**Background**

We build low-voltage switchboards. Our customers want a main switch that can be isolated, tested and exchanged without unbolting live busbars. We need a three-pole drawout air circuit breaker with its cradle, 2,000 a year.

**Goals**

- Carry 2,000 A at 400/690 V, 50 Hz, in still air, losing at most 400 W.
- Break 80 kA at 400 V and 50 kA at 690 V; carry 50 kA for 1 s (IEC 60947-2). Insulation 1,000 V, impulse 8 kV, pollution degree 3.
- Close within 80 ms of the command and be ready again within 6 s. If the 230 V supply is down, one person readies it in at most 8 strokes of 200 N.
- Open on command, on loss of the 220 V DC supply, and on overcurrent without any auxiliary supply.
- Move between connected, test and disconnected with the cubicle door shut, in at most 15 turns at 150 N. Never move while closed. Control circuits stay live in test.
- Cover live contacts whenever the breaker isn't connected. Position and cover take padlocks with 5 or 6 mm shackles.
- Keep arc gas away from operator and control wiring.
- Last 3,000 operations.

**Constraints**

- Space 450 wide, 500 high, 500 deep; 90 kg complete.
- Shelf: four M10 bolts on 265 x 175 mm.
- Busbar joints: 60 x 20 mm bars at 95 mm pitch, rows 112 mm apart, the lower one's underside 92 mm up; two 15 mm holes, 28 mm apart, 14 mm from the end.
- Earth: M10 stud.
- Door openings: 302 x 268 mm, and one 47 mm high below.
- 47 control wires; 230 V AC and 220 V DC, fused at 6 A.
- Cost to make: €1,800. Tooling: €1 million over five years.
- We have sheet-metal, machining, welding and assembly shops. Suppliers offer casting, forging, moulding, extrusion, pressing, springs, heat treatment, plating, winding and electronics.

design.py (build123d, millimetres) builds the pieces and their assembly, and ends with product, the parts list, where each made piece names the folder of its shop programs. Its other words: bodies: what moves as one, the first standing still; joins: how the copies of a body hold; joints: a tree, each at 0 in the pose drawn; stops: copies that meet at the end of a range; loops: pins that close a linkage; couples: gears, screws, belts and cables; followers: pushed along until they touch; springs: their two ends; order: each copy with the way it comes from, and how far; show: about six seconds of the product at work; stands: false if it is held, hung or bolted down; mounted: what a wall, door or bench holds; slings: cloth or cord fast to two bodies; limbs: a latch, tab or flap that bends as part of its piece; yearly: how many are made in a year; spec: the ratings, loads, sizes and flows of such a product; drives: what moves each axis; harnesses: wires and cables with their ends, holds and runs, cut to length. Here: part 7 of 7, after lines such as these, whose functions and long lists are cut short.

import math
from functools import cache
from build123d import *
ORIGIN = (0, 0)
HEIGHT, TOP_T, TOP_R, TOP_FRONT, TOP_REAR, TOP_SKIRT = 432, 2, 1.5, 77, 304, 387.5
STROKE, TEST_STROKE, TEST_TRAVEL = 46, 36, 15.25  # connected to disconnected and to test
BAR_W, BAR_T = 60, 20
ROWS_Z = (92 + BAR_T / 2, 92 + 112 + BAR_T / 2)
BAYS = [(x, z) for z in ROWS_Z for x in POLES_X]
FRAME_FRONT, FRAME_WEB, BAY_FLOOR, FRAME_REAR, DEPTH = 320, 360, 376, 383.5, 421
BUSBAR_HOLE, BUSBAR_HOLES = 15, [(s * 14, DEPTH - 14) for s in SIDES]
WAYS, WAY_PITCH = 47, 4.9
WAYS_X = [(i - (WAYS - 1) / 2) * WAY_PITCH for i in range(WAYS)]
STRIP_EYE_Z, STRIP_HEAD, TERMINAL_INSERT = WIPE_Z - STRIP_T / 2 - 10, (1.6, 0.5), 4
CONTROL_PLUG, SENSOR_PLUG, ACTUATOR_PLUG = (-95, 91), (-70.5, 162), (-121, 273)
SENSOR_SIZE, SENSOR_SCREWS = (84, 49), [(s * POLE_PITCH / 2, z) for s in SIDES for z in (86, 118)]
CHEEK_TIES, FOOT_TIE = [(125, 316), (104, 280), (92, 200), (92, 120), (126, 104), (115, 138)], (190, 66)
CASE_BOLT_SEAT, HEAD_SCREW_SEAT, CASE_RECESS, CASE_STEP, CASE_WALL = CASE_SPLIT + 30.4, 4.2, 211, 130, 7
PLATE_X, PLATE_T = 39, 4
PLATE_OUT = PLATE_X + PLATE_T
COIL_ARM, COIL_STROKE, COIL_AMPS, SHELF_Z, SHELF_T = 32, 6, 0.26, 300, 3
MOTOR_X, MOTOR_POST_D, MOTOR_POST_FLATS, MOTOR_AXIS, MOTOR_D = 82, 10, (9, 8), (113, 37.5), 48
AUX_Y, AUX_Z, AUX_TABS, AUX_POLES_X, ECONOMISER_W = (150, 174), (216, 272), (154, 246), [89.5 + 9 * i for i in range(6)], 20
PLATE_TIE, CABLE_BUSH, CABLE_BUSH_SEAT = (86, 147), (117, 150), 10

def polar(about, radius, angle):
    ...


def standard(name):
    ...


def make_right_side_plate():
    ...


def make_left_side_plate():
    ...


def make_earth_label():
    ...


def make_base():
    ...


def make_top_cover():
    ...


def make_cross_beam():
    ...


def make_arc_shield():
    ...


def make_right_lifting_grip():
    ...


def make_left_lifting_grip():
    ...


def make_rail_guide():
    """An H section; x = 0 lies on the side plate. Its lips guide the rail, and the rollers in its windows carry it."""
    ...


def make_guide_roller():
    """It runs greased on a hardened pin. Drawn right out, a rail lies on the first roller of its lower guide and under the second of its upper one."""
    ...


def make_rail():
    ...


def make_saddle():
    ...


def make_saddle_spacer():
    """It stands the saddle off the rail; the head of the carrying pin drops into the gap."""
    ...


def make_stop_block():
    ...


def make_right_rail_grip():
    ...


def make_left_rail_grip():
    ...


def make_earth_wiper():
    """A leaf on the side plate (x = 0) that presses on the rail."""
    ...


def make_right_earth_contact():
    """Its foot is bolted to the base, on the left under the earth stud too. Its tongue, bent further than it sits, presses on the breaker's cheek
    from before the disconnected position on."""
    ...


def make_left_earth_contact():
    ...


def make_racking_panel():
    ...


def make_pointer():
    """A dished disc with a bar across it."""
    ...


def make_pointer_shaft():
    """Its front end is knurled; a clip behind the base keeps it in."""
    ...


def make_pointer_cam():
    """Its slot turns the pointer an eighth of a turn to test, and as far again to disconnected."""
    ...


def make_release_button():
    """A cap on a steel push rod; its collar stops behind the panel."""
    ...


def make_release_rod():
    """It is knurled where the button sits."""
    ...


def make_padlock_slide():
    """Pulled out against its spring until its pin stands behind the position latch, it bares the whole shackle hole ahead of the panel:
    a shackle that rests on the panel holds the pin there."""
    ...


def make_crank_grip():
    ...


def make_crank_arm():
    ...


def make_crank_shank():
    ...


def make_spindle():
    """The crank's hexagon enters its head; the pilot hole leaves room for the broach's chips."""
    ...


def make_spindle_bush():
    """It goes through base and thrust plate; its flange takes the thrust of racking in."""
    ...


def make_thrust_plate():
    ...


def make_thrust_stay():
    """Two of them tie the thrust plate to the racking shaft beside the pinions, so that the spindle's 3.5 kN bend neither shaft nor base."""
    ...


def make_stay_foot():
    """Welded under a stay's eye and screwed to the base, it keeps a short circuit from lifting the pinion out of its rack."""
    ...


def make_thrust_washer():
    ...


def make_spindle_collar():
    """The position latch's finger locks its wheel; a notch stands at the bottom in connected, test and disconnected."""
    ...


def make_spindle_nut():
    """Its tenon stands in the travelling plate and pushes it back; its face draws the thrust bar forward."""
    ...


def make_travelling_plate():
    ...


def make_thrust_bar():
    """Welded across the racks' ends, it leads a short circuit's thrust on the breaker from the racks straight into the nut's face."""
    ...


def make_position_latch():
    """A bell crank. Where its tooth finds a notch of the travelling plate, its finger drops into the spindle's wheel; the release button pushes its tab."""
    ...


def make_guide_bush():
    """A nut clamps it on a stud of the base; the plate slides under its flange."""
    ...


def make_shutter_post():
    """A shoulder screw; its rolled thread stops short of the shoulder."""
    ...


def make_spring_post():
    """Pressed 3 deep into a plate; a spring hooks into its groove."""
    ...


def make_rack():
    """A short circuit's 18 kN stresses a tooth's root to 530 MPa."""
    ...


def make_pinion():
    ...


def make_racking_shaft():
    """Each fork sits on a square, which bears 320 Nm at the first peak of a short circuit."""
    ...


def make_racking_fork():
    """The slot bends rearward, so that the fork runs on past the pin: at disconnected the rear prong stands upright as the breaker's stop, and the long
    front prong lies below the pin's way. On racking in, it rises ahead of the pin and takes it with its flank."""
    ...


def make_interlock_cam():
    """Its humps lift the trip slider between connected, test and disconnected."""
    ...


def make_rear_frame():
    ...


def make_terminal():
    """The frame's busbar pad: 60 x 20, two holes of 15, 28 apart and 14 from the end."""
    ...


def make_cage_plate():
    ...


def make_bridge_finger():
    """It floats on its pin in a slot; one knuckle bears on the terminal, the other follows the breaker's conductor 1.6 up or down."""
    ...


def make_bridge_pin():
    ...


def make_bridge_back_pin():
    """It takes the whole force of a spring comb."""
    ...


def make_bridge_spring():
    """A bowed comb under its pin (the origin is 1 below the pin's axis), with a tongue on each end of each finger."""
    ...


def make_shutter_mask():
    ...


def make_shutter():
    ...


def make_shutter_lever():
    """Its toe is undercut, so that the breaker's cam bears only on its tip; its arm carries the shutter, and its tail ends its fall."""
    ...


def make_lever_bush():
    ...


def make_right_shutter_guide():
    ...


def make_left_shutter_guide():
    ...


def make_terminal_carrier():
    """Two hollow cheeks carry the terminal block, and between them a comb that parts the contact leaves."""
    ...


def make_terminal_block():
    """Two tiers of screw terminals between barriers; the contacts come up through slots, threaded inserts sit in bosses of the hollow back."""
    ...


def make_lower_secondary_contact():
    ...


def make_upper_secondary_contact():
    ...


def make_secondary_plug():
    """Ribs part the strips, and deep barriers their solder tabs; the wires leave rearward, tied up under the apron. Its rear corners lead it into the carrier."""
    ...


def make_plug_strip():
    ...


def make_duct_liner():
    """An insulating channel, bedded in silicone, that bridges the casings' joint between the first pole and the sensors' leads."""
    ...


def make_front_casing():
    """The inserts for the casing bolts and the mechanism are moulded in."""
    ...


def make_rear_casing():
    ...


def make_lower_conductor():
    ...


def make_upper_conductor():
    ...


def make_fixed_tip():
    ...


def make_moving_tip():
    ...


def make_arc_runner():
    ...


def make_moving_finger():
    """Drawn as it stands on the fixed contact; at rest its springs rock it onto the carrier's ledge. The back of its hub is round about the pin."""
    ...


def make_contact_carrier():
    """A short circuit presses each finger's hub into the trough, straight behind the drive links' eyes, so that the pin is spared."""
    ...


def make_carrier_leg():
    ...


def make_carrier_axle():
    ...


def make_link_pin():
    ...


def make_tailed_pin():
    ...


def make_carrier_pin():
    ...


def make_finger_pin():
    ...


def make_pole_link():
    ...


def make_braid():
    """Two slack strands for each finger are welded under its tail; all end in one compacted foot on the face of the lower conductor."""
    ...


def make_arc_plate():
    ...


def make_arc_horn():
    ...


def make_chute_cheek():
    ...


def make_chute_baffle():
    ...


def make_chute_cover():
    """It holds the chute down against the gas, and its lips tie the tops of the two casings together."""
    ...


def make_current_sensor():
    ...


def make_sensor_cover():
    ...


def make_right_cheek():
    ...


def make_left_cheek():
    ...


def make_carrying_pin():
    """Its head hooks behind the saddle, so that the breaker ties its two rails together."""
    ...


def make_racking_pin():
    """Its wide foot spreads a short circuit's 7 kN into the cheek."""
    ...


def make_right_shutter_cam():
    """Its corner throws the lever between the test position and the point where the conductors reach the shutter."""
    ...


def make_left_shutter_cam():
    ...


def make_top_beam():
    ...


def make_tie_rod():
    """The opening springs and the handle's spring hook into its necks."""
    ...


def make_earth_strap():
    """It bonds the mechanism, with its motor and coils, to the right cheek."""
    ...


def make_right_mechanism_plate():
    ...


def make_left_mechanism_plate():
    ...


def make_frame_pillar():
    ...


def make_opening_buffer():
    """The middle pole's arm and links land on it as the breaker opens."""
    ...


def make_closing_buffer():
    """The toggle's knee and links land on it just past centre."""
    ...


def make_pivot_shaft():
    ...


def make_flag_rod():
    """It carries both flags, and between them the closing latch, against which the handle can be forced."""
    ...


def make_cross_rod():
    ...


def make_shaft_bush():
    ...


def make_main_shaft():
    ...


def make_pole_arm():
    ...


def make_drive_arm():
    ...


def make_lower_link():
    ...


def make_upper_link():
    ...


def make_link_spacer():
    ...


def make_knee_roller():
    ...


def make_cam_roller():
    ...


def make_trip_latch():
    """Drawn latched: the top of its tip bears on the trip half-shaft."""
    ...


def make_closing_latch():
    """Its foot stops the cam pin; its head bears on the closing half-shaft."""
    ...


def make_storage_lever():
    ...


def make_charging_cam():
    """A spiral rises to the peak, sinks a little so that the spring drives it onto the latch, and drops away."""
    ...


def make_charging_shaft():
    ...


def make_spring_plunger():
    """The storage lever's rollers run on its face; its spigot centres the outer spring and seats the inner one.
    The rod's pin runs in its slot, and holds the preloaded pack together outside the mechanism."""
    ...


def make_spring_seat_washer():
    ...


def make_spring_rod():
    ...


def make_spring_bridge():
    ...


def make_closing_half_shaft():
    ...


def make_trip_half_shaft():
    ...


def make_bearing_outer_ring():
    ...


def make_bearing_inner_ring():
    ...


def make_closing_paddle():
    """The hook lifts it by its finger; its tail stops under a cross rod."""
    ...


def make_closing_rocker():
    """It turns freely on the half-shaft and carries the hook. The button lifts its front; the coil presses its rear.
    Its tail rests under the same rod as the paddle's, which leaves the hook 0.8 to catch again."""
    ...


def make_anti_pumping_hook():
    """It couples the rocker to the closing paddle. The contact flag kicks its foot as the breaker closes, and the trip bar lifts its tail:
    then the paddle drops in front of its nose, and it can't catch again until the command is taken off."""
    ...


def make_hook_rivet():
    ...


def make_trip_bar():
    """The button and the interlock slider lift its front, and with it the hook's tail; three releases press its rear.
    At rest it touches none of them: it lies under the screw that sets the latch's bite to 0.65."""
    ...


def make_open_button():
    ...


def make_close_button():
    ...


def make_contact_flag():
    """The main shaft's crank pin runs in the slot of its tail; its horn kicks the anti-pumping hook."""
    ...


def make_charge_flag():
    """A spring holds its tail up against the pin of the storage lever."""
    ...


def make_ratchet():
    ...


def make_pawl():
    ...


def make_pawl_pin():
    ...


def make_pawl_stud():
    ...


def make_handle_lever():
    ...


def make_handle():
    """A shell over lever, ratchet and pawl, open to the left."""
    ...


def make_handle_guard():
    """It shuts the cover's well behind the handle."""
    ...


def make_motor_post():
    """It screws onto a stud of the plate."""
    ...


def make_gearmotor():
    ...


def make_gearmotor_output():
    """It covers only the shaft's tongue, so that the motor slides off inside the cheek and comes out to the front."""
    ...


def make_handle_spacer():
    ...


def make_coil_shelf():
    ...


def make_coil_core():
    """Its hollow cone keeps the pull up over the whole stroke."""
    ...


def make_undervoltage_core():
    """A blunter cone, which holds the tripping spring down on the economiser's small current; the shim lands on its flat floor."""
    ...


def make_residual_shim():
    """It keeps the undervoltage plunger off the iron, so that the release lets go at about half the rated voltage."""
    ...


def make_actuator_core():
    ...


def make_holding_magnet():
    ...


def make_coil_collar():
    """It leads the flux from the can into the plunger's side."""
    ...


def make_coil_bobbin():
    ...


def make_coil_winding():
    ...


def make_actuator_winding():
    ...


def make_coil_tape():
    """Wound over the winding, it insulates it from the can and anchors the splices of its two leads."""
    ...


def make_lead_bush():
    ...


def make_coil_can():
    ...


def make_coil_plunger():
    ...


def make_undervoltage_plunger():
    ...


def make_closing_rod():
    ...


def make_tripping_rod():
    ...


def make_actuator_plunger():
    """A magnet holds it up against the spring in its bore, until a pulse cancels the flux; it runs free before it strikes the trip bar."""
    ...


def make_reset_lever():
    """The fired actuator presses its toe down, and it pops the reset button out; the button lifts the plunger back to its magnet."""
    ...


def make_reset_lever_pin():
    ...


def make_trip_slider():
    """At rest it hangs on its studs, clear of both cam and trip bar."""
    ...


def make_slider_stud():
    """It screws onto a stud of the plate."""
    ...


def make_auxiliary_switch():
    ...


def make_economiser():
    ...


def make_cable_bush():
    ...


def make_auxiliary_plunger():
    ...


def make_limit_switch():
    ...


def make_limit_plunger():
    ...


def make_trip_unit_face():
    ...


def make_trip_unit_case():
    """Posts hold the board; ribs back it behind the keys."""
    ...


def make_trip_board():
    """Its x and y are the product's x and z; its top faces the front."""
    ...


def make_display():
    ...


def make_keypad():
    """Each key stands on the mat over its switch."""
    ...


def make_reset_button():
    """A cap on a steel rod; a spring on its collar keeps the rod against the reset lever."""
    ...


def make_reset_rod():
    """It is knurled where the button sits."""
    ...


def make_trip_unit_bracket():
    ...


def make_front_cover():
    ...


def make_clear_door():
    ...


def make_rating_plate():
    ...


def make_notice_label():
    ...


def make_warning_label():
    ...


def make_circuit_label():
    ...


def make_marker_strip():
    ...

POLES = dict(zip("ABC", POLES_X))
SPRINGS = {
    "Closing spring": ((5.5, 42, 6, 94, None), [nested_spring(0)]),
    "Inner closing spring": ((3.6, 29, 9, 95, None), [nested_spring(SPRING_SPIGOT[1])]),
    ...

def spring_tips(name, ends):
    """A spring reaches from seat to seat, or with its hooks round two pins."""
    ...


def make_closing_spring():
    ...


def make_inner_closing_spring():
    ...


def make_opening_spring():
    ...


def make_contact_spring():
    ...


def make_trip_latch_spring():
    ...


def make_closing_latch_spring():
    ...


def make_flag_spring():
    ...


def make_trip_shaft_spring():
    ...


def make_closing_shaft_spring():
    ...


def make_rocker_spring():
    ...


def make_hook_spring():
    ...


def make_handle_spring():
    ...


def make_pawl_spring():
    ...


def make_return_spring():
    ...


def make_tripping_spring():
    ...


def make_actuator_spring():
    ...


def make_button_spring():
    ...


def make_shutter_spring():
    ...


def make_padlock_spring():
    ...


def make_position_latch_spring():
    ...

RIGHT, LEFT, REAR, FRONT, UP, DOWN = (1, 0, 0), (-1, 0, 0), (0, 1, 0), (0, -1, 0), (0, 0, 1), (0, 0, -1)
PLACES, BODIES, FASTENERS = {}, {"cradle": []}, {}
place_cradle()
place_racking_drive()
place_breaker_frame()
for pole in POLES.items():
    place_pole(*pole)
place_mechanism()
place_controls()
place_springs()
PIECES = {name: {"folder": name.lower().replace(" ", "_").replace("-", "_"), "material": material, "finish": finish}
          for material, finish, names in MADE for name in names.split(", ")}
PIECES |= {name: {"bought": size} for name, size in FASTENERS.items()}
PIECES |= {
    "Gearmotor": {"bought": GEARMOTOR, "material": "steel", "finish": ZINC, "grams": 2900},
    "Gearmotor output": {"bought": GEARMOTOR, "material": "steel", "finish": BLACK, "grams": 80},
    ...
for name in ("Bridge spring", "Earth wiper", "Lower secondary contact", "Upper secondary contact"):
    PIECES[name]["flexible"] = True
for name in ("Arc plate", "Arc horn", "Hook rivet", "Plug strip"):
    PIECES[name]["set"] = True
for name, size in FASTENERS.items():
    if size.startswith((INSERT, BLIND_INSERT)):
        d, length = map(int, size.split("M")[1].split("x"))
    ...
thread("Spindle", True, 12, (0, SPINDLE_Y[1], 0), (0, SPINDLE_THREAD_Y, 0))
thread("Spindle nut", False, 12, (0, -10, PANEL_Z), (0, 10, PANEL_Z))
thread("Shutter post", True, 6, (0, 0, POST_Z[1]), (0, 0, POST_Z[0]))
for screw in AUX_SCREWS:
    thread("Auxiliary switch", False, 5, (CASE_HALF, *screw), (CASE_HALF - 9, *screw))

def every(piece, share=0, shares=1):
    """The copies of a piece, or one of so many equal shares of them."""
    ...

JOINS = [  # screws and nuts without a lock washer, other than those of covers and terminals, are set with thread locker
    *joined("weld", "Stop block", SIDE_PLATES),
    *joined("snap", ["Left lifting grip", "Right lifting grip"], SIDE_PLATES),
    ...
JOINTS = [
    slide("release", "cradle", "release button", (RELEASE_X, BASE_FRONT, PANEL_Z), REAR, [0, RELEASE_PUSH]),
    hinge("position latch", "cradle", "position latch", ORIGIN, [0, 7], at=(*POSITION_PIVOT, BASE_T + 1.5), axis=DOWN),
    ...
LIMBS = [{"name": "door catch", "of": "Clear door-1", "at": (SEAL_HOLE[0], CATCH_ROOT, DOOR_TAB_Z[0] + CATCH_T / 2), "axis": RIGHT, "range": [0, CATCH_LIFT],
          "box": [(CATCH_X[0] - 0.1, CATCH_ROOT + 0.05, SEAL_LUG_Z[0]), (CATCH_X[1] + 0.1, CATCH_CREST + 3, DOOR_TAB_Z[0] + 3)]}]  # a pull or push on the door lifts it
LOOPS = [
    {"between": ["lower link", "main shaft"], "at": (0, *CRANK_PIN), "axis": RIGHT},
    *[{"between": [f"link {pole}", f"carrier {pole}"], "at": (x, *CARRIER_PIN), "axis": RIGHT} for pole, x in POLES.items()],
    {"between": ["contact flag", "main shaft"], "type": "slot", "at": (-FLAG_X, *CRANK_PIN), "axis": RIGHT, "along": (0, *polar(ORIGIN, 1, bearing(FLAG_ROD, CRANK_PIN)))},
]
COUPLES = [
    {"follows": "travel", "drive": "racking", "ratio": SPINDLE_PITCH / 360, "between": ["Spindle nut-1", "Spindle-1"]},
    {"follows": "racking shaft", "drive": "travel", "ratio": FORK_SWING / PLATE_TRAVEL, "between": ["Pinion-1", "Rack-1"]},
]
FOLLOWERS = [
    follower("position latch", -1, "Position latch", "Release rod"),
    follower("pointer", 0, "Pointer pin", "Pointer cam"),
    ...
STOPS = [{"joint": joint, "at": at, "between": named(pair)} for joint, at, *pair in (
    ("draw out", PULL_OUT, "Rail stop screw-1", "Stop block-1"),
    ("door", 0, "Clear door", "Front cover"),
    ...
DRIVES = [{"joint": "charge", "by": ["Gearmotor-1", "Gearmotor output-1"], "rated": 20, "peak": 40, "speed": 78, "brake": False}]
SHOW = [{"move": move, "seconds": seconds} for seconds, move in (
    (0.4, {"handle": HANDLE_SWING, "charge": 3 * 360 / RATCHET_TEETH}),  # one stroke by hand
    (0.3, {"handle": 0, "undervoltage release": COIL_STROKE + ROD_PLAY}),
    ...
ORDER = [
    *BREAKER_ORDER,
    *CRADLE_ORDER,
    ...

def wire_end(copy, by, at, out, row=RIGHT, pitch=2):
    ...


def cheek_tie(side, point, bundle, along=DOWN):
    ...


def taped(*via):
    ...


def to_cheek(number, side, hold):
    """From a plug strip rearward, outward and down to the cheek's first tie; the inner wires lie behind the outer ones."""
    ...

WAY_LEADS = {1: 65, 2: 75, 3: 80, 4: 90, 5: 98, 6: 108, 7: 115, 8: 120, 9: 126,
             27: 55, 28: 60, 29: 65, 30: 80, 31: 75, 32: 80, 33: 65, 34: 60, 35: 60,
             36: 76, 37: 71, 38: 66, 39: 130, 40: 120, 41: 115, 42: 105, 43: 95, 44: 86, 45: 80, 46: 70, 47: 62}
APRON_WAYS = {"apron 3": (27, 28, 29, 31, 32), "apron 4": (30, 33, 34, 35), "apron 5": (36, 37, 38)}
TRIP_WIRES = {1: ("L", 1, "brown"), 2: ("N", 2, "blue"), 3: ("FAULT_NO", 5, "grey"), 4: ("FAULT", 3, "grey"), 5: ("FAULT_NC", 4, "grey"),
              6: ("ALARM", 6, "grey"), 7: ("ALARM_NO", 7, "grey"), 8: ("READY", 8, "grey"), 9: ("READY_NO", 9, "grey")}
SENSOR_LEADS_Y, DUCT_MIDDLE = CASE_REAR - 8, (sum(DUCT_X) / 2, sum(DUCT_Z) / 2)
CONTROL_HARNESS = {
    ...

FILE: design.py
    "runs": [
        *[to_cheek(n, -1, "left 1") for n in TRIP_WIRES],
        *[to_cheek(n, 1, "right 1") for n in range(39, WAYS + 1)],
        *[[f"way {n}", WAY_LEADS[n], (WAYS_X[n - 1], 150, STRIP_EYE_Z), hold] for hold, ways in APRON_WAYS.items() for n in ways],
        ["closing coil", 105, (16, 122, 330), (-16, 156, 352), "apron 3"],
        ["shunt release", 80, (-26, 158, 342), "apron 3"],
        ["undervoltage release", 80, (-72, 158, 342), "apron 1"],
        ["flux actuator", 85, (-112, 144, 336), (-132, 134, 338), "left 1"],
        taped("apron 3", 52, "apron 2", 52, "apron 1", 85, (-128, 160, 352), (-137, 130, 332), "left 1", 43, "left 2", 85, "left 3", 85, "left 4",
              105, (-125, 84, 98), (-97, 60, 91), "trip unit"),
        ["left 2", 60, (-135, 112, 252), "economiser 1"],
        ["left 2", 70, (-124, 108, 252), "economiser 2"],
        ["left 2", 105, (-134, 92, 262), (-123, 60, 272), "trip pulse"],
        taped("apron 3", 75, "apron 4", 39, "apron 5", 80, (130, 160, 352), (137, 130, 332), "right 1", 43, "right 2", 85, "right 3",
              115, (128, 108, 170), (100, 118, 156), (MOTOR_X, 117, 153), "post"),
        ["post", 65, *[(x, *CABLE_BUSH) for x in (PLATE_OUT + 4, PLATE_X - 3)], (30, 107, 148), "plate", 31, "limit switch"],
        *[["right 2", length, ((x + 137) / 2, 110, 252), f"auxiliary {i + 1}"] for i, (x, length) in enumerate(zip(AUX_POLES_X, (90, 80, 75, 70, 70)))],
        ["right 2", 90, (125, 90, 235), "motor"],
    ],
    "wires": [
        *[[net, f"way {n}.1", f"trip unit.{pin}", f"0.5 mm2 {colour}", 0.1 if n < 3 else 1] for n, (net, pin, colour) in TRIP_WIRES.items()],
        *[[net + lead, start, end, "0.5 mm2 dark blue", COIL_AMPS]
          for i, (circuit, way, coil) in enumerate((("UV", 27, "undervoltage release"), ("CLOSE", 31, "closing coil")), 1) for k, lead in enumerate("+-")
          for net, start, end in ((circuit, f"way {way + k}.1", f"economiser {i}.{k + 1}"), (f"{circuit}_COIL", f"economiser {i}.{k + 3}", f"{coil}.{k + 1}"))],
        *[[net, start, end, "0.5 mm2 dark blue", COIL_AMPS] for net, start, end in (
            ("OPEN+", "way 29.1", "shunt release.1"), ("OPEN_COIL", "shunt release.2", "auxiliary 5.3"), ("OPEN-", "auxiliary 5.2", "way 30.1"))],
        *[[net, start, end, "0.75 mm2 red", 0.6] for net, start, end in (
            ("CHARGED", "way 33.1", "limit switch.3"), ("MOTOR_L", "way 34.1", "limit switch.2"),
            ("MOTOR_RUN", "limit switch.1", "motor.1"), ("MOTOR_N", "motor.2", "way 35.1"))],
        *[[f"AUX{i + 1}_{contact}", f"way {36 + 3 * i + k}.1", f"auxiliary {i + 1}.{k + 1}", "0.75 mm2 orange", 3]
          for i in range(4) for k, contact in enumerate(("NC", "COMMON", "NO"))],
        ["+12V", "trip pulse.1", "flux actuator.1", "AWG22 red", 0.7], ["TRIP_COIL", "trip pulse.2", "flux actuator.2", "AWG22 black", 0.7],
    ],
}
SENSOR_HARNESS = {
    "name": "Sensors", "after": "Current sensor-1",
    "ends": {
        **{f"sensor {pole}": wire_end(sensor, "lead", (x, SENSOR_LEADS_Y, ROWS_Z[0] - SENSOR_SIZE[1] / 2), DOWN, REAR)
           for (pole, x), sensor in zip(POLES.items(), every("Current sensor"))},
        "trip unit": {"board": "Trip board-1", "ref": "J2", "after": "Trip bracket screw-1"},
    },
    "holds": {
        **{f"join {pole}": {"at": (POLES[pole] - 22, SENSOR_LEADS_Y, DUCT_MIDDLE[1] + 1), "along": LEFT} for pole in "AB"},
        "foot": cheek_tie(-1, FOOT_TIE, 7, FRONT) | {"after": "Cheek screw-1"},
        **{f"cheek {i + 1}": cheek_tie(-1, point, 7, (0, *polar(ORIGIN, 1, 108))) | {"after": "Cheek screw-1"} for i, point in enumerate(CHEEK_TIES[-2:])},
    },
    "runs": [
        *[[f"sensor {pole}", length, (POLES[pole] - 8, SENSOR_LEADS_Y, DUCT_MIDDLE[1] + 2), join]
          for pole, length, join in (("A", 30, "join A"), ("B", 30, "join B"), ("C", 126, "join B"))],
        ["join B", 97, "join A"],
        ["join A", 125, *[(DUCT_MIDDLE[0], y, DUCT_MIDDLE[1]) for y in (278, CASE_RECESS)], "foot", 84, (-139, 144, 77), "cheek 1", 37, "cheek 2",
         149, (-132, 106, 161), (-92, 84, 168), (SENSOR_PLUG[0], 52, SENSOR_PLUG[1]), "trip unit"],  # the last length is the service loop
    ],
    "cables": [{"kind": "4x0.14 cable", "d": 3.2, "from": f"sensor {pole}", "to": "trip unit",  # a star quad: supply winding and measuring coil lie crosswise
                "cores": [[net, str(lead + 1), str(pin), colour, 0.2] for lead, (net, pin, colour) in enumerate((
                    (f"CT_{pole}1", 2 * i + 1, "red"), (f"CT_{pole}2", 2 * i + 2, "black"), (f"COIL_{pole}", 2 * i + 7, "yellow"), ("VREF", 2 * i + 8, "white")))]}
               for i, pole in enumerate(POLES)],
}

SPEC = {
    "size": [None, DEPTH + 8.5, HEIGHT + 5],  # with the reset button and the screw heads
    "grams": 76000,
    "volts": 690, "amps": 2000, "hz": 50, "ka": 80, "bil_kv": 8, "watts_lost": 360, "cooling": "AN",
    "mates": [["Earth stud-1", "stud M10"],
              *[[terminal, "bar end 60", (x, BUSBAR_HOLES[0][1], z + BAR_T / 2), UP] for terminal, (x, z) in list(zip(every("Terminal"), BAYS))[::3]],  # drilled to the frame's own pattern
              ["Current sensor-1", "CT window 64x20"]],
    "swap": {"pull": FRONT, "grip": "Left rail grip-1", "release": "racking", "live": False, "tools": True},
    "work": [{"drive": "charge", "by": "motor", "out": "closing spring", "travel": 31, "rated": 20000},
             {"drive": "racking", "by": "hand", "out": "draw out", "travel": STROKE}],
    "loads": [{"joint": "handle", "newtons": 250}],
}

if __name__ == "__main__":
    assembly = Compound(children=[
        PLACES["Base"][0] * make_base(),  # Base-1
        PLACES["Left side plate"][0] * make_left_side_plate(),  # Left side plate-1
        PLACES["Right side plate"][0] * make_right_side_plate(),  # Right side plate-1
        PLACES["Top cover"][0] * make_top_cover(),  # Top cover-1
        PLACES["Cross beam"][0] * make_cross_beam(),  # Cross beam-1
        PLACES["Left lifting grip"][0] * make_left_lifting_grip(),  # Left lifting grip-1
        PLACES["Right lifting grip"][0] * make_right_lifting_grip(),  # Right lifting grip-1
        PLACES["Racking panel"][0] * make_racking_panel(),  # Racking panel-1
        PLACES["Interlock cam"][0] * make_interlock_cam(),  # Interlock cam-1
        PLACES["Rear frame"][0] * make_rear_frame(),  # Rear frame-1
        PLACES["Shutter mask"][0] * make_shutter_mask(),  # Shutter mask-1
        PLACES["Left shutter guide"][0] * make_left_shutter_guide(),  # Left shutter guide-1
        PLACES["Right shutter guide"][0] * make_right_shutter_guide(),  # Right shutter guide-1
        PLACES["Terminal carrier"][0] * make_terminal_carrier(),  # Terminal carrier-1
        PLACES["Terminal block"][0] * make_terminal_block(),  # Terminal block-1
        PLACES["Marker strip"][0] * make_marker_strip(),  # Marker strip-1
        *[at * standard(FASTENERS["Base bolt washer"]) for at in PLACES["Base bolt washer"]],  # Base bolt washer
        *[at * standard(FASTENERS["Base bolt lock washer"]) for at in PLACES["Base bolt lock washer"]],  # Base bolt lock washer
        *[at * standard(FASTENERS["Base bolt"]) for at in PLACES["Base bolt"]],  # Base bolt
        *[at * standard(FASTENERS["Base nut"]) for at in PLACES["Base nut"]],  # Base nut
        PLACES["Earth stud"][0] * standard(FASTENERS["Earth stud"]),  # Earth stud-1
        *[at * standard(FASTENERS["Earth nut washer"]) for at in PLACES["Earth nut washer"]],  # Earth nut washer
        *[at * standard(FASTENERS["Earth nut"]) for at in PLACES["Earth nut"]],  # Earth nut
        PLACES["Earth nut lock washer"][0] * standard(FASTENERS["Earth nut lock washer"]),  # Earth nut lock washer-1
        PLACES["Earth label"][0] * make_earth_label(),  # Earth label-1
        *[at * standard(FASTENERS["Top screw washer"]) for at in PLACES["Top screw washer"]],  # Top screw washer
        *[at * standard(FASTENERS["Top screw lock washer"]) for at in PLACES["Top screw lock washer"]],  # Top screw lock washer
        *[at * standard(FASTENERS["Top screw"]) for at in PLACES["Top screw"]],  # Top screw
        *[at * standard(FASTENERS["Top press nut"]) for at in PLACES["Top press nut"]],  # Top press nut
        *[at * standard(FASTENERS["Beam press nut"]) for at in PLACES["Beam press nut"]],  # Beam press nut
        *[at * standard(FASTENERS["Cross beam screw washer"]) for at in PLACES["Cross beam screw washer"]],  # Cross beam screw washer
        *[at * standard(FASTENERS["Cross beam screw lock washer"]) for at in PLACES["Cross beam screw lock washer"]],  # Cross beam screw lock washer
        *[at * standard(FASTENERS["Cross beam screw"]) for at in PLACES["Cross beam screw"]],  # Cross beam screw
        PLACES["Arc shield"][0] * make_arc_shield(),  # Arc shield-1
        *[at * standard(FASTENERS["Shield stud"]) for at in PLACES["Shield stud"]],  # Shield stud
        *[at * standard(FASTENERS["Shield nut"]) for at in PLACES["Shield nut"]],  # Shield nut
        *[at * make_rail_guide() for at in PLACES["Rail guide"]],  # Rail guide
        *[at * make_guide_roller() for at in PLACES["Guide roller"]],  # Guide roller
        *[at * standard(FASTENERS["Roller pin"]) for at in PLACES["Roller pin"]],  # Roller pin
        *[at * standard(FASTENERS["Guide bolt washer"]) for at in PLACES["Guide bolt washer"]],  # Guide bolt washer
        *[at * standard(FASTENERS["Guide bolt lock washer"]) for at in PLACES["Guide bolt lock washer"]],  # Guide bolt lock washer
        *[at * standard(FASTENERS["Guide bolt"]) for at in PLACES["Guide bolt"]],  # Guide bolt
        *[at * make_stop_block() for at in PLACES["Stop block"]],  # Stop block
        *[at * make_earth_wiper() for at in PLACES["Earth wiper"]],  # Earth wiper
        PLACES["Left earth contact"][0] * make_left_earth_contact(),  # Left earth contact-1
        PLACES["Right earth contact"][0] * make_right_earth_contact(),  # Right earth contact-1
        *[at * standard(FASTENERS["Wiper screw lock washer"]) for at in PLACES["Wiper screw lock washer"]],  # Wiper screw lock washer
        *[at * standard(FASTENERS["Wiper screw"]) for at in PLACES["Wiper screw"]],  # Wiper screw
        *[at * standard(FASTENERS["Wiper nut"]) for at in PLACES["Wiper nut"]],  # Wiper nut
        *[at * standard(FASTENERS["Frame bolt washer"]) for at in PLACES["Frame bolt washer"]],  # Frame bolt washer
        *[at * standard(FASTENERS["Frame bolt"]) for at in PLACES["Frame bolt"]],  # Frame bolt
        *[at * standard(FASTENERS["Frame sleeve"]) for at in PLACES["Frame sleeve"]],  # Frame sleeve
        *[at * standard(FASTENERS["Frame nut"]) for at in PLACES["Frame nut"]],  # Frame nut
        *[at * make_terminal() for at in PLACES["Terminal"]],  # Terminal
        *[at * make_cage_plate() for at in PLACES["Cage plate"]],  # Cage plate
        *[at * make_bridge_finger() for at in PLACES["Bridge finger"]],  # Bridge finger
        *[at * make_bridge_pin() for at in PLACES["Bridge pin"]],  # Bridge pin
        *[at * make_bridge_back_pin() for at in PLACES["Bridge back pin"]],  # Bridge back pin
        *[at * make_bridge_spring() for at in PLACES["Bridge spring"]],  # Bridge spring
        *[at * standard(FASTENERS["Cage screw"]) for at in PLACES["Cage screw"]],  # Cage screw
        *[at * standard(FASTENERS["Cage foot screw"]) for at in PLACES["Cage foot screw"]],  # Cage foot screw
        PLACES["Shutter"][0] * make_shutter(),  # Shutter-1
        *[at * standard(FASTENERS["Post insert"]) for at in PLACES["Post insert"]],  # Post insert
        *[at * make_shutter_post() for at in PLACES["Shutter post"]],  # Shutter post
        *[at * make_shutter_lever() for at in PLACES["Shutter lever"]],  # Shutter lever
        *[at * make_lever_bush() for at in PLACES["Lever bush"]],  # Lever bush
        *[at * standard(FASTENERS["Lever bolt washer"]) for at in PLACES["Lever bolt washer"]],  # Lever bolt washer
        *[at * standard(FASTENERS["Lever bolt lock washer"]) for at in PLACES["Lever bolt lock washer"]],  # Lever bolt lock washer
        *[at * standard(FASTENERS["Lever bolt"]) for at in PLACES["Lever bolt"]],  # Lever bolt
        *[at * standard(FASTENERS["Shutter guide screw"]) for at in PLACES["Shutter guide screw"]],  # Shutter guide screw
        *[at * standard(FASTENERS["Shutter guide nut"]) for at in PLACES["Shutter guide nut"]],  # Shutter guide nut
        *[at * standard(FASTENERS["Carrier screw washer"]) for at in PLACES["Carrier screw washer"]],  # Carrier screw washer
        *[at * standard(FASTENERS["Carrier screw"]) for at in PLACES["Carrier screw"]],  # Carrier screw
        *[at * standard(FASTENERS["Carrier press nut"]) for at in PLACES["Carrier press nut"]],  # Carrier press nut
        *[at * standard(FASTENERS["Block screw"]) for at in PLACES["Block screw"]],  # Block screw
        *[at * make_lower_secondary_contact() for at in PLACES["Lower secondary contact"]],  # Lower secondary contact
        *[at * standard(FASTENERS["Terminal screw washer"]) for at in PLACES["Terminal screw washer"]],  # Terminal screw washer
        *[at * standard(FASTENERS["Terminal screw"]) for at in PLACES["Terminal screw"]],  # Terminal screw
        *[at * standard(FASTENERS["Terminal insert"]) for at in PLACES["Terminal insert"]],  # Terminal insert
        *[at * make_upper_secondary_contact() for at in PLACES["Upper secondary contact"]],  # Upper secondary contact
        *[at * standard(FASTENERS["Panel screw"]) for at in PLACES["Panel screw"]],  # Panel screw
        *[at * standard(FASTENERS["Panel press nut"]) for at in PLACES["Panel press nut"]],  # Panel press nut
        PLACES["Thrust plate"][0] * make_thrust_plate(),  # Thrust plate-1
        *[at * make_thrust_stay() for at in PLACES["Thrust stay"]],  # Thrust stay
        *[at * make_stay_foot() for at in PLACES["Stay foot"]],  # Stay foot
        *[at * standard(FASTENERS["Stay screw"]) for at in PLACES["Stay screw"]],  # Stay screw
        PLACES["Spindle"][0] * make_spindle(),  # Spindle-1
        PLACES["Spindle collar"][0] * make_spindle_collar(),  # Spindle collar-1
        PLACES["Spindle bush"][0] * make_spindle_bush(),  # Spindle bush-1
        PLACES["Thrust washer"][0] * make_thrust_washer(),  # Thrust washer-1
        PLACES["Collar pin"][0] * standard(FASTENERS["Collar pin"]),  # Collar pin-1
        PLACES["Travelling plate"][0] * make_travelling_plate(),  # Travelling plate-1
        PLACES["Thrust bar"][0] * make_thrust_bar(),  # Thrust bar-1
        PLACES["Pointer cam"][0] * make_pointer_cam(),  # Pointer cam-1
        PLACES["Spindle nut"][0] * make_spindle_nut(),  # Spindle nut-1
        *[at * standard(FASTENERS["Drive stud"]) for at in PLACES["Drive stud"]],  # Drive stud
        *[at * standard(FASTENERS["Drive nut"]) for at in PLACES["Drive nut"]],  # Drive nut
        *[at * make_rack() for at in PLACES["Rack"]],  # Rack
        *[at * standard(FASTENERS["Guide stud"]) for at in PLACES["Guide stud"]],  # Guide stud
        *[at * make_guide_bush() for at in PLACES["Guide bush"]],  # Guide bush
        *[at * standard(FASTENERS["Guide nut"]) for at in PLACES["Guide nut"]],  # Guide nut
        *[at * standard(FASTENERS["Interlock cam stud"]) for at in PLACES["Interlock cam stud"]],  # Interlock cam stud
        *[at * standard(FASTENERS["Interlock cam nut"]) for at in PLACES["Interlock cam nut"]],  # Interlock cam nut
        PLACES["Racking shaft"][0] * make_racking_shaft(),  # Racking shaft-1
        *[at * make_pinion() for at in PLACES["Pinion"]],  # Pinion
        *[at * standard(FASTENERS["Pinion pin"]) for at in PLACES["Pinion pin"]],  # Pinion pin
        *[at * standard(FASTENERS["Fork pin"]) for at in PLACES["Fork pin"]],  # Fork pin
        *[at * make_racking_fork() for at in PLACES["Racking fork"]],  # Racking fork
        PLACES["Pointer"][0] * make_pointer(),  # Pointer-1
        PLACES["Pointer shaft"][0] * make_pointer_shaft(),  # Pointer shaft-1
        PLACES["Pointer clip"][0] * standard(FASTENERS["Pointer clip"]),  # Pointer clip-1
        PLACES["Pointer pin"][0] * standard(FASTENERS["Pointer pin"]),  # Pointer pin-1
        PLACES["Release button"][0] * make_release_button(),  # Release button-1
        PLACES["Release rod"][0] * make_release_rod(),  # Release rod-1
        PLACES["Position latch"][0] * make_position_latch(),  # Position latch-1
        *[at * make_spring_post() for at in PLACES["Spring post"]],  # Spring post
        PLACES["Padlock slide"][0] * make_padlock_slide(),  # Padlock slide-1
        PLACES["Padlock pin"][0] * standard(FASTENERS["Padlock pin"]),  # Padlock pin-1
        PLACES["Crank grip"][0] * make_crank_grip(),  # Crank grip-1
        PLACES["Crank arm"][0] * make_crank_arm(),  # Crank arm-1
        PLACES["Crank shank"][0] * make_crank_shank(),  # Crank shank-1
        *[at * standard(FASTENERS["Crank pin"]) for at in PLACES["Crank pin"]],  # Crank pin
        PLACES["Rear casing"][0] * make_rear_casing(),  # Rear casing-1
        PLACES["Front casing"][0] * make_front_casing(),  # Front casing-1
        PLACES["Left cheek"][0] * make_left_cheek(),  # Left cheek-1
        PLACES["Right cheek"][0] * make_right_cheek(),  # Right cheek-1
        PLACES["Left shutter cam"][0] * make_left_shutter_cam(),  # Left shutter cam-1
        PLACES["Right shutter cam"][0] * make_right_shutter_cam(),  # Right shutter cam-1
        PLACES["Top beam"][0] * make_top_beam(),  # Top beam-1
        PLACES["Secondary plug"][0] * make_secondary_plug(),  # Secondary plug-1
        PLACES["Sensor cover"][0] * make_sensor_cover(),  # Sensor cover-1
        PLACES["Duct liner"][0] * make_duct_liner(),  # Duct liner-1
        PLACES["Left rail grip"][0] * make_left_rail_grip(),  # Left rail grip-1
        PLACES["Right rail grip"][0] * make_right_rail_grip(),  # Right rail grip-1
        *[at * make_rail() for at in PLACES["Rail"]],  # Rail
        *[at * make_saddle() for at in PLACES["Saddle"]],  # Saddle

        *[at * make_saddle_spacer() for at in PLACES["Saddle spacer"]],  # Saddle spacer
        *[at * standard(FASTENERS["Grip rivet"]) for at in PLACES["Grip rivet"]],  # Grip rivet
        *[at * standard(FASTENERS["Rail stop screw lock washer"]) for at in PLACES["Rail stop screw lock washer"]],  # Rail stop screw lock washer
        *[at * standard(FASTENERS["Rail stop screw"]) for at in PLACES["Rail stop screw"]],  # Rail stop screw
        *[at * make_carrying_pin() for at in PLACES["Carrying pin"]],  # Carrying pin
        *[at * make_racking_pin() for at in PLACES["Racking pin"]],  # Racking pin
        *[at * make_shaft_bush() for at in PLACES["Shaft bush"]],  # Shaft bush
        PLACES["Tie rod"][0] * make_tie_rod(),  # Tie rod-1
        *[at * standard(FASTENERS["Casing insert"]) for at in PLACES["Casing insert"]],  # Casing insert
        *[at * standard(FASTENERS["Casing bolt washer"]) for at in PLACES["Casing bolt washer"]],  # Casing bolt washer
        *[at * standard(FASTENERS["Casing bolt"]) for at in PLACES["Casing bolt"]],  # Casing bolt
        *[at * standard(FASTENERS["Cheek insert"]) for at in PLACES["Cheek insert"]],  # Cheek insert
        *[at * standard(FASTENERS["Cheek screw lock washer"]) for at in PLACES["Cheek screw lock washer"]],  # Cheek screw lock washer
        *[at * standard(FASTENERS["Cheek screw"]) for at in PLACES["Cheek screw"]],  # Cheek screw
        *[at * standard(FASTENERS["Cheek press nut"]) for at in PLACES["Cheek press nut"]],  # Cheek press nut
        *[at * standard(FASTENERS["Top beam press nut"]) for at in PLACES["Top beam press nut"]],  # Top beam press nut
        *[at * standard(FASTENERS["Cover press nut"]) for at in PLACES["Cover press nut"]],  # Cover press nut
        *[at * standard(FASTENERS["Shutter cam stud"]) for at in PLACES["Shutter cam stud"]],  # Shutter cam stud
        *[at * standard(FASTENERS["Shutter cam nut washer"]) for at in PLACES["Shutter cam nut washer"]],  # Shutter cam nut washer
        *[at * standard(FASTENERS["Shutter cam nut"]) for at in PLACES["Shutter cam nut"]],  # Shutter cam nut
        *[at * standard(FASTENERS["Sensor cover screw"]) for at in PLACES["Sensor cover screw"]],  # Sensor cover screw
        *[at * make_plug_strip() for at in PLACES["Plug strip"]],  # Plug strip
        *[at * standard(FASTENERS["Plug screw"]) for at in PLACES["Plug screw"]],  # Plug screw
        *[at * make_lower_conductor() for at in PLACES["Lower conductor"]],  # Lower conductor
        *[at * make_upper_conductor() for at in PLACES["Upper conductor"]],  # Upper conductor
        *[at * make_fixed_tip() for at in PLACES["Fixed tip"]],  # Fixed tip
        *[at * make_current_sensor() for at in PLACES["Current sensor"]],  # Current sensor
        *[at * make_arc_runner() for at in PLACES["Arc runner"]],  # Arc runner
        *[at * make_braid() for at in PLACES["Braid"]],  # Braid
        *[at * standard(FASTENERS["Conductor screw washer"]) for at in PLACES["Conductor screw washer"]],  # Conductor screw washer
        *[at * standard(FASTENERS["Conductor screw"]) for at in PLACES["Conductor screw"]],  # Conductor screw
        *[at * make_contact_carrier() for at in PLACES["Contact carrier"]],  # Contact carrier
        *[at * make_carrier_axle() for at in PLACES["Carrier axle"]],  # Carrier axle
        *[at * make_carrier_leg() for at in PLACES["Carrier leg"]],  # Carrier leg
        *[at * standard(FASTENERS["Leg screw"]) for at in PLACES["Leg screw"]],  # Leg screw
        *[at * make_finger_pin() for at in PLACES["Finger pin"]],  # Finger pin
        *[at * standard(FASTENERS["Finger pin clip"]) for at in PLACES["Finger pin clip"]],  # Finger pin clip
        *[at * make_carrier_pin() for at in PLACES["Carrier pin"]],  # Carrier pin
        *[at * standard(FASTENERS["Carrier pin clip"]) for at in PLACES["Carrier pin clip"]],  # Carrier pin clip
        *[at * make_moving_finger() for at in PLACES["Moving finger"]],  # Moving finger
        *[at * make_moving_tip() for at in PLACES["Moving tip"]],  # Moving tip
        *[at * make_pole_link() for at in PLACES["Pole link"]],  # Pole link
        *[at * make_arc_plate() for at in PLACES["Arc plate"]],  # Arc plate
        *[at * make_arc_horn() for at in PLACES["Arc horn"]],  # Arc horn
        *[at * make_chute_cheek() for at in PLACES["Chute cheek"]],  # Chute cheek
        *[at * make_chute_baffle() for at in PLACES["Chute baffle"]],  # Chute baffle
        *[at * make_chute_cover() for at in PLACES["Chute cover"]],  # Chute cover
        *[at * standard(FASTENERS["Chute cover insert"]) for at in PLACES["Chute cover insert"]],  # Chute cover insert
        *[at * standard(FASTENERS["Chute cover screw washer"]) for at in PLACES["Chute cover screw washer"]],  # Chute cover screw washer
        *[at * standard(FASTENERS["Chute cover screw"]) for at in PLACES["Chute cover screw"]],  # Chute cover screw
        PLACES["Left mechanism plate"][0] * make_left_mechanism_plate(),  # Left mechanism plate-1
        PLACES["Right mechanism plate"][0] * make_right_mechanism_plate(),  # Right mechanism plate-1
        PLACES["Handle guard"][0] * make_handle_guard(),  # Handle guard-1
        PLACES["Gearmotor"][0] * make_gearmotor(),  # Gearmotor-1
        PLACES["Auxiliary switch"][0] * make_auxiliary_switch(),  # Auxiliary switch-1
        PLACES["Limit switch"][0] * make_limit_switch(),  # Limit switch-1
        PLACES["Cable bush"][0] * make_cable_bush(),  # Cable bush-1
        *[at * standard(FASTENERS["Mechanism insert"]) for at in PLACES["Mechanism insert"]],  # Mechanism insert
        *[at * standard(FASTENERS["Mechanism screw lock washer"]) for at in PLACES["Mechanism screw lock washer"]],  # Mechanism screw lock washer
        *[at * standard(FASTENERS["Mechanism screw"]) for at in PLACES["Mechanism screw"]],  # Mechanism screw
        *[at * make_frame_pillar() for at in PLACES["Frame pillar"]],  # Frame pillar
        PLACES["Opening buffer"][0] * make_opening_buffer(),  # Opening buffer-1
        PLACES["Closing buffer"][0] * make_closing_buffer(),  # Closing buffer-1
        PLACES["Earth strap"][0] * make_earth_strap(),  # Earth strap-1
        PLACES["Strap screw lock washer"][0] * standard(FASTENERS["Strap screw lock washer"]),  # Strap screw lock washer-1
        PLACES["Strap screw"][0] * standard(FASTENERS["Strap screw"]),  # Strap screw-1
        PLACES["Strap nut"][0] * standard(FASTENERS["Strap nut"]),  # Strap nut-1
        *[at * standard(FASTENERS["Pillar screw lock washer"]) for at in PLACES["Pillar screw lock washer"]],  # Pillar screw lock washer
        *[at * standard(FASTENERS["Pillar screw"]) for at in PLACES["Pillar screw"]],  # Pillar screw
        PLACES["Flag rod"][0] * make_flag_rod(),  # Flag rod-1
        *[at * make_cross_rod() for at in PLACES["Cross rod"]],  # Cross rod
        PLACES["Main shaft"][0] * make_main_shaft(),  # Main shaft-1
        PLACES["Drive arm"][0] * make_drive_arm(),  # Drive arm-1
        *[at * make_link_pin() for at in PLACES["Link pin"]],  # Link pin
        *[at * standard(FASTENERS["Link pin clip"]) for at in PLACES["Link pin clip"]],  # Link pin clip
        *[at * make_pole_arm() for at in PLACES["Pole arm"]],  # Pole arm
        *[at * make_tailed_pin() for at in PLACES["Tailed pin"]],  # Tailed pin
        *[at * standard(FASTENERS["Tailed pin clip"]) for at in PLACES["Tailed pin clip"]],  # Tailed pin clip
        *[at * make_lower_link() for at in PLACES["Lower link"]],  # Lower link
        *[at * make_upper_link() for at in PLACES["Upper link"]],  # Upper link
        PLACES["Link spacer"][0] * make_link_spacer(),  # Link spacer-1
        PLACES["Knee roller"][0] * make_knee_roller(),  # Knee roller-1
        PLACES["Trip latch"][0] * make_trip_latch(),  # Trip latch-1
        *[at * make_pivot_shaft() for at in PLACES["Pivot shaft"]],  # Pivot shaft
        *[at * standard(FASTENERS["Link washer"]) for at in PLACES["Link washer"]],  # Link washer
        PLACES["Storage lever"][0] * make_storage_lever(),  # Storage lever-1
        *[at * make_cam_roller() for at in PLACES["Cam roller"]],  # Cam roller
        PLACES["Flag pin"][0] * standard(FASTENERS["Flag pin"]),  # Flag pin-1
        PLACES["Spring plunger"][0] * make_spring_plunger(),  # Spring plunger-1
        PLACES["Spring bridge"][0] * make_spring_bridge(),  # Spring bridge-1
        PLACES["Spring seat washer"][0] * make_spring_seat_washer(),  # Spring seat washer-1
        PLACES["Spring rod"][0] * make_spring_rod(),  # Spring rod-1
        PLACES["Keeper pin"][0] * standard(FASTENERS["Keeper pin"]),  # Keeper pin-1
        PLACES["Charging shaft"][0] * make_charging_shaft(),  # Charging shaft-1
        PLACES["Ratchet"][0] * make_ratchet(),  # Ratchet-1
        PLACES["Handle spacer"][0] * make_handle_spacer(),  # Handle spacer-1
        PLACES["Gearmotor output"][0] * make_gearmotor_output(),  # Gearmotor output-1
        *[at * make_charging_cam() for at in PLACES["Charging cam"]],  # Charging cam
        PLACES["Cam pin"][0] * standard(FASTENERS["Cam pin"]),  # Cam pin-1
        PLACES["Closing latch"][0] * make_closing_latch(),  # Closing latch-1
        PLACES["Contact flag"][0] * make_contact_flag(),  # Contact flag-1
        PLACES["Charge flag"][0] * make_charge_flag(),  # Charge flag-1
        PLACES["Open button"][0] * make_open_button(),  # Open button-1
        PLACES["Close button"][0] * make_close_button(),  # Close button-1
        PLACES["Trip half-shaft"][0] * make_trip_half_shaft(),  # Trip half-shaft-1
        *[at * make_bearing_outer_ring() for at in PLACES["Bearing outer ring"]],  # Bearing outer ring
        *[at * make_bearing_inner_ring() for at in PLACES["Bearing inner ring"]],  # Bearing inner ring
        PLACES["Closing half-shaft"][0] * make_closing_half_shaft(),  # Closing half-shaft-1
        PLACES["Closing rocker"][0] * make_closing_rocker(),  # Closing rocker-1
        PLACES["Hook rivet"][0] * make_hook_rivet(),  # Hook rivet-1
        PLACES["Anti-pumping hook"][0] * make_anti_pumping_hook(),  # Anti-pumping hook-1
        PLACES["Handle"][0] * make_handle(),  # Handle-1
        PLACES["Handle lever"][0] * make_handle_lever(),  # Handle lever-1
        *[at * standard(FASTENERS["Handle screw"]) for at in PLACES["Handle screw"]],  # Handle screw
        PLACES["Pawl pin"][0] * make_pawl_pin(),  # Pawl pin-1
        *[at * make_pawl() for at in PLACES["Pawl"]],  # Pawl
        PLACES["Pawl stud"][0] * make_pawl_stud(),  # Pawl stud-1
        PLACES["Pawl clip"][0] * standard(FASTENERS["Pawl clip"]),  # Pawl clip-1
        *[at * standard(FASTENERS["Guard screw"]) for at in PLACES["Guard screw"]],  # Guard screw
        *[at * standard(FASTENERS["Motor stud"]) for at in PLACES["Motor stud"]],  # Motor stud
        *[at * make_motor_post() for at in PLACES["Motor post"]],  # Motor post
        *[at * standard(FASTENERS["Motor screw lock washer"]) for at in PLACES["Motor screw lock washer"]],  # Motor screw lock washer
        *[at * standard(FASTENERS["Motor screw"]) for at in PLACES["Motor screw"]],  # Motor screw
        PLACES["Coil shelf"][0] * make_coil_shelf(),  # Coil shelf-1
        *[at * standard(FASTENERS["Shelf screw lock washer"]) for at in PLACES["Shelf screw lock washer"]],  # Shelf screw lock washer
        *[at * standard(FASTENERS["Shelf screw"]) for at in PLACES["Shelf screw"]],  # Shelf screw
        *[at * make_coil_core() for at in PLACES["Coil core"]],  # Coil core
        *[at * make_coil_collar() for at in PLACES["Coil collar"]],  # Coil collar
        *[at * make_coil_bobbin() for at in PLACES["Coil bobbin"]],  # Coil bobbin
        *[at * make_coil_winding() for at in PLACES["Coil winding"]],  # Coil winding
        *[at * make_coil_can() for at in PLACES["Coil can"]],  # Coil can
        *[at * make_coil_tape() for at in PLACES["Coil tape"]],  # Coil tape
        *[at * make_lead_bush() for at in PLACES["Lead bush"]],  # Lead bush
        *[at * make_coil_plunger() for at in PLACES["Coil plunger"]],  # Coil plunger
        PLACES["Closing rod"][0] * make_closing_rod(),  # Closing rod-1
        *[at * standard(FASTENERS["Rod clip"]) for at in PLACES["Rod clip"]],  # Rod clip
        *[at * standard(FASTENERS["Coil screw"]) for at in PLACES["Coil screw"]],  # Coil screw
        *[at * make_tripping_rod() for at in PLACES["Tripping rod"]],  # Tripping rod
        PLACES["Undervoltage core"][0] * make_undervoltage_core(),  # Undervoltage core-1
        PLACES["Undervoltage plunger"][0] * make_undervoltage_plunger(),  # Undervoltage plunger-1
        PLACES["Actuator core"][0] * make_actuator_core(),  # Actuator core-1
        PLACES["Actuator winding"][0] * make_actuator_winding(),  # Actuator winding-1
        PLACES["Actuator plunger"][0] * make_actuator_plunger(),  # Actuator plunger-1
        PLACES["Holding magnet"][0] * make_holding_magnet(),  # Holding magnet-1
        PLACES["Residual shim"][0] * make_residual_shim(),  # Residual shim-1
        PLACES["Bite screw"][0] * standard(FASTENERS["Bite screw"]),  # Bite screw-1
        PLACES["Bite screw nut"][0] * standard(FASTENERS["Bite screw nut"]),  # Bite screw nut-1
        PLACES["Reset lever pin"][0] * make_reset_lever_pin(),  # Reset lever pin-1
        PLACES["Reset lever"][0] * make_reset_lever(),  # Reset lever-1
        PLACES["Closing paddle"][0] * make_closing_paddle(),  # Closing paddle-1
        PLACES["Trip bar"][0] * make_trip_bar(),  # Trip bar-1
        *[at * standard(FASTENERS["Paddle screw lock washer"]) for at in PLACES["Paddle screw lock washer"]],  # Paddle screw lock washer
        *[at * standard(FASTENERS["Paddle screw"]) for at in PLACES["Paddle screw"]],  # Paddle screw
        *[at * standard(FASTENERS["Interlock stud"]) for at in PLACES["Interlock stud"]],  # Interlock stud
        PLACES["Trip slider"][0] * make_trip_slider(),  # Trip slider-1
        *[at * make_slider_stud() for at in PLACES["Slider stud"]],  # Slider stud
        *[at * standard(FASTENERS["Slider clip"]) for at in PLACES["Slider clip"]],  # Slider clip
        PLACES["Auxiliary plunger"][0] * make_auxiliary_plunger(),  # Auxiliary plunger-1
        *[at * standard(FASTENERS["Auxiliary switch screw"]) for at in PLACES["Auxiliary switch screw"]],  # Auxiliary switch screw
        *[at * make_economiser() for at in PLACES["Economiser"]],  # Economiser
        *[at * standard(FASTENERS["Economiser screw"]) for at in PLACES["Economiser screw"]],  # Economiser screw
        *[at * standard(FASTENERS["Economiser nut"]) for at in PLACES["Economiser nut"]],  # Economiser nut
        PLACES["Limit plunger"][0] * make_limit_plunger(),  # Limit plunger-1
        *[at * standard(FASTENERS["Limit switch screw"]) for at in PLACES["Limit switch screw"]],  # Limit switch screw
        PLACES["Trip unit face"][0] * make_trip_unit_face(),  # Trip unit face-1
        PLACES["Trip unit case"][0] * make_trip_unit_case(),  # Trip unit case-1
        PLACES["Display"][0] * make_display(),  # Display-1
        PLACES["Keypad"][0] * make_keypad(),  # Keypad-1
        PLACES["Trip unit bracket"][0] * make_trip_unit_bracket(),  # Trip unit bracket-1
        PLACES["Front cover"][0] * make_front_cover(),  # Front cover-1
        PLACES["Trip board"][0] * make_trip_board(),  # Trip board-1
        PLACES["Reset button"][0] * make_reset_button(),  # Reset button-1
        PLACES["Reset rod"][0] * make_reset_rod(),  # Reset rod-1
        *[at * standard(FASTENERS["Trip case screw"]) for at in PLACES["Trip case screw"]],  # Trip case screw
        *[at * standard(FASTENERS["Trip mount screw"]) for at in PLACES["Trip mount screw"]],  # Trip mount screw
        *[at * standard(FASTENERS["Trip bracket screw lock washer"]) for at in PLACES["Trip bracket screw lock washer"]],  # Trip bracket screw lock washer
        *[at * standard(FASTENERS["Trip bracket screw"]) for at in PLACES["Trip bracket screw"]],  # Trip bracket screw
        *[at * standard(FASTENERS["Bracket press nut"]) for at in PLACES["Bracket press nut"]],  # Bracket press nut
        *[at * standard(FASTENERS["Cover screw"]) for at in PLACES["Cover screw"]],  # Cover screw
        PLACES["Clear door"][0] * make_clear_door(),  # Clear door-1
        *[at * standard(FASTENERS["Door pin"]) for at in PLACES["Door pin"]],  # Door pin
        PLACES["Rating plate"][0] * make_rating_plate(),  # Rating plate-1
        PLACES["Notice label"][0] * make_notice_label(),  # Notice label-1
        PLACES["Warning label"][0] * make_warning_label(),  # Warning label-1
        PLACES["Circuit label"][0] * make_circuit_label(),  # Circuit label-1
        PLACES["Closing spring"][0] * make_closing_spring(),  # Closing spring-1
        PLACES["Inner closing spring"][0] * make_inner_closing_spring(),  # Inner closing spring-1
        *[at * make_opening_spring() for at in PLACES["Opening spring"]],  # Opening spring
        *[at * make_contact_spring() for at in PLACES["Contact spring"]],  # Contact spring
        PLACES["Trip latch spring"][0] * make_trip_latch_spring(),  # Trip latch spring-1
        PLACES["Closing latch spring"][0] * make_closing_latch_spring(),  # Closing latch spring-1
        PLACES["Flag spring"][0] * make_flag_spring(),  # Flag spring-1
        PLACES["Trip shaft spring"][0] * make_trip_shaft_spring(),  # Trip shaft spring-1
        PLACES["Closing shaft spring"][0] * make_closing_shaft_spring(),  # Closing shaft spring-1
        PLACES["Rocker spring"][0] * make_rocker_spring(),  # Rocker spring-1
        PLACES["Hook spring"][0] * make_hook_spring(),  # Hook spring-1
        PLACES["Handle spring"][0] * make_handle_spring(),  # Handle spring-1
        *[at * make_pawl_spring() for at in PLACES["Pawl spring"]],  # Pawl spring
        *[at * make_return_spring() for at in PLACES["Return spring"]],  # Return spring
        PLACES["Tripping spring"][0] * make_tripping_spring(),  # Tripping spring-1
        PLACES["Actuator spring"][0] * make_actuator_spring(),  # Actuator spring-1
        *[at * make_button_spring() for at in PLACES["Button spring"]],  # Button spring
        *[at * make_shutter_spring() for at in PLACES["Shutter spring"]],  # Shutter spring
        PLACES["Padlock spring"][0] * make_padlock_spring(),  # Padlock spring-1
        PLACES["Position latch spring"][0] * make_position_latch_spring(),  # Position latch spring-1
        *[at * standard(FASTENERS["Spring peg"]) for at in PLACES["Spring peg"]],  # Spring peg
        *[at * standard(FASTENERS["Spring anchor"]) for at in PLACES["Spring anchor"]],  # Spring anchor
        *[at * standard(FASTENERS["Button anchor"]) for at in PLACES["Button anchor"]],  # Button anchor
    ])

product = {
    "name": "Drawout air circuit breaker, 3 poles, 2000 A",
    "yearly": 2000,
    "pieces": PIECES,
    "bodies": BODIES,
    "joins": JOINS,
    "joints": JOINTS,
    "stops": STOPS,
    "limbs": LIMBS,
    "loops": LOOPS,
    "couples": COUPLES,
    "followers": FOLLOWERS,
    "springs": [{"copy": copy, **{key: (body, tuple(tip)) for key, (body, _), tip in zip(("from", "to"), ends, spring_tips(name, ends))}}
                for name, (_, spans) in SPRINGS.items() for copy, ends in zip(every(name), spans)],
    "slings": [[braid, "breaker", f"fingers {pole}"] for braid, pole in zip(every("Braid"), POLES)],
    "drives": DRIVES,
    "harnesses": [CONTROL_HARNESS, SENSOR_HARNESS],
    "order": ORDER,
    "show": SHOW,
    "stands": False,
    "mounted": ["Base-1"],
    "spec": SPEC,
}
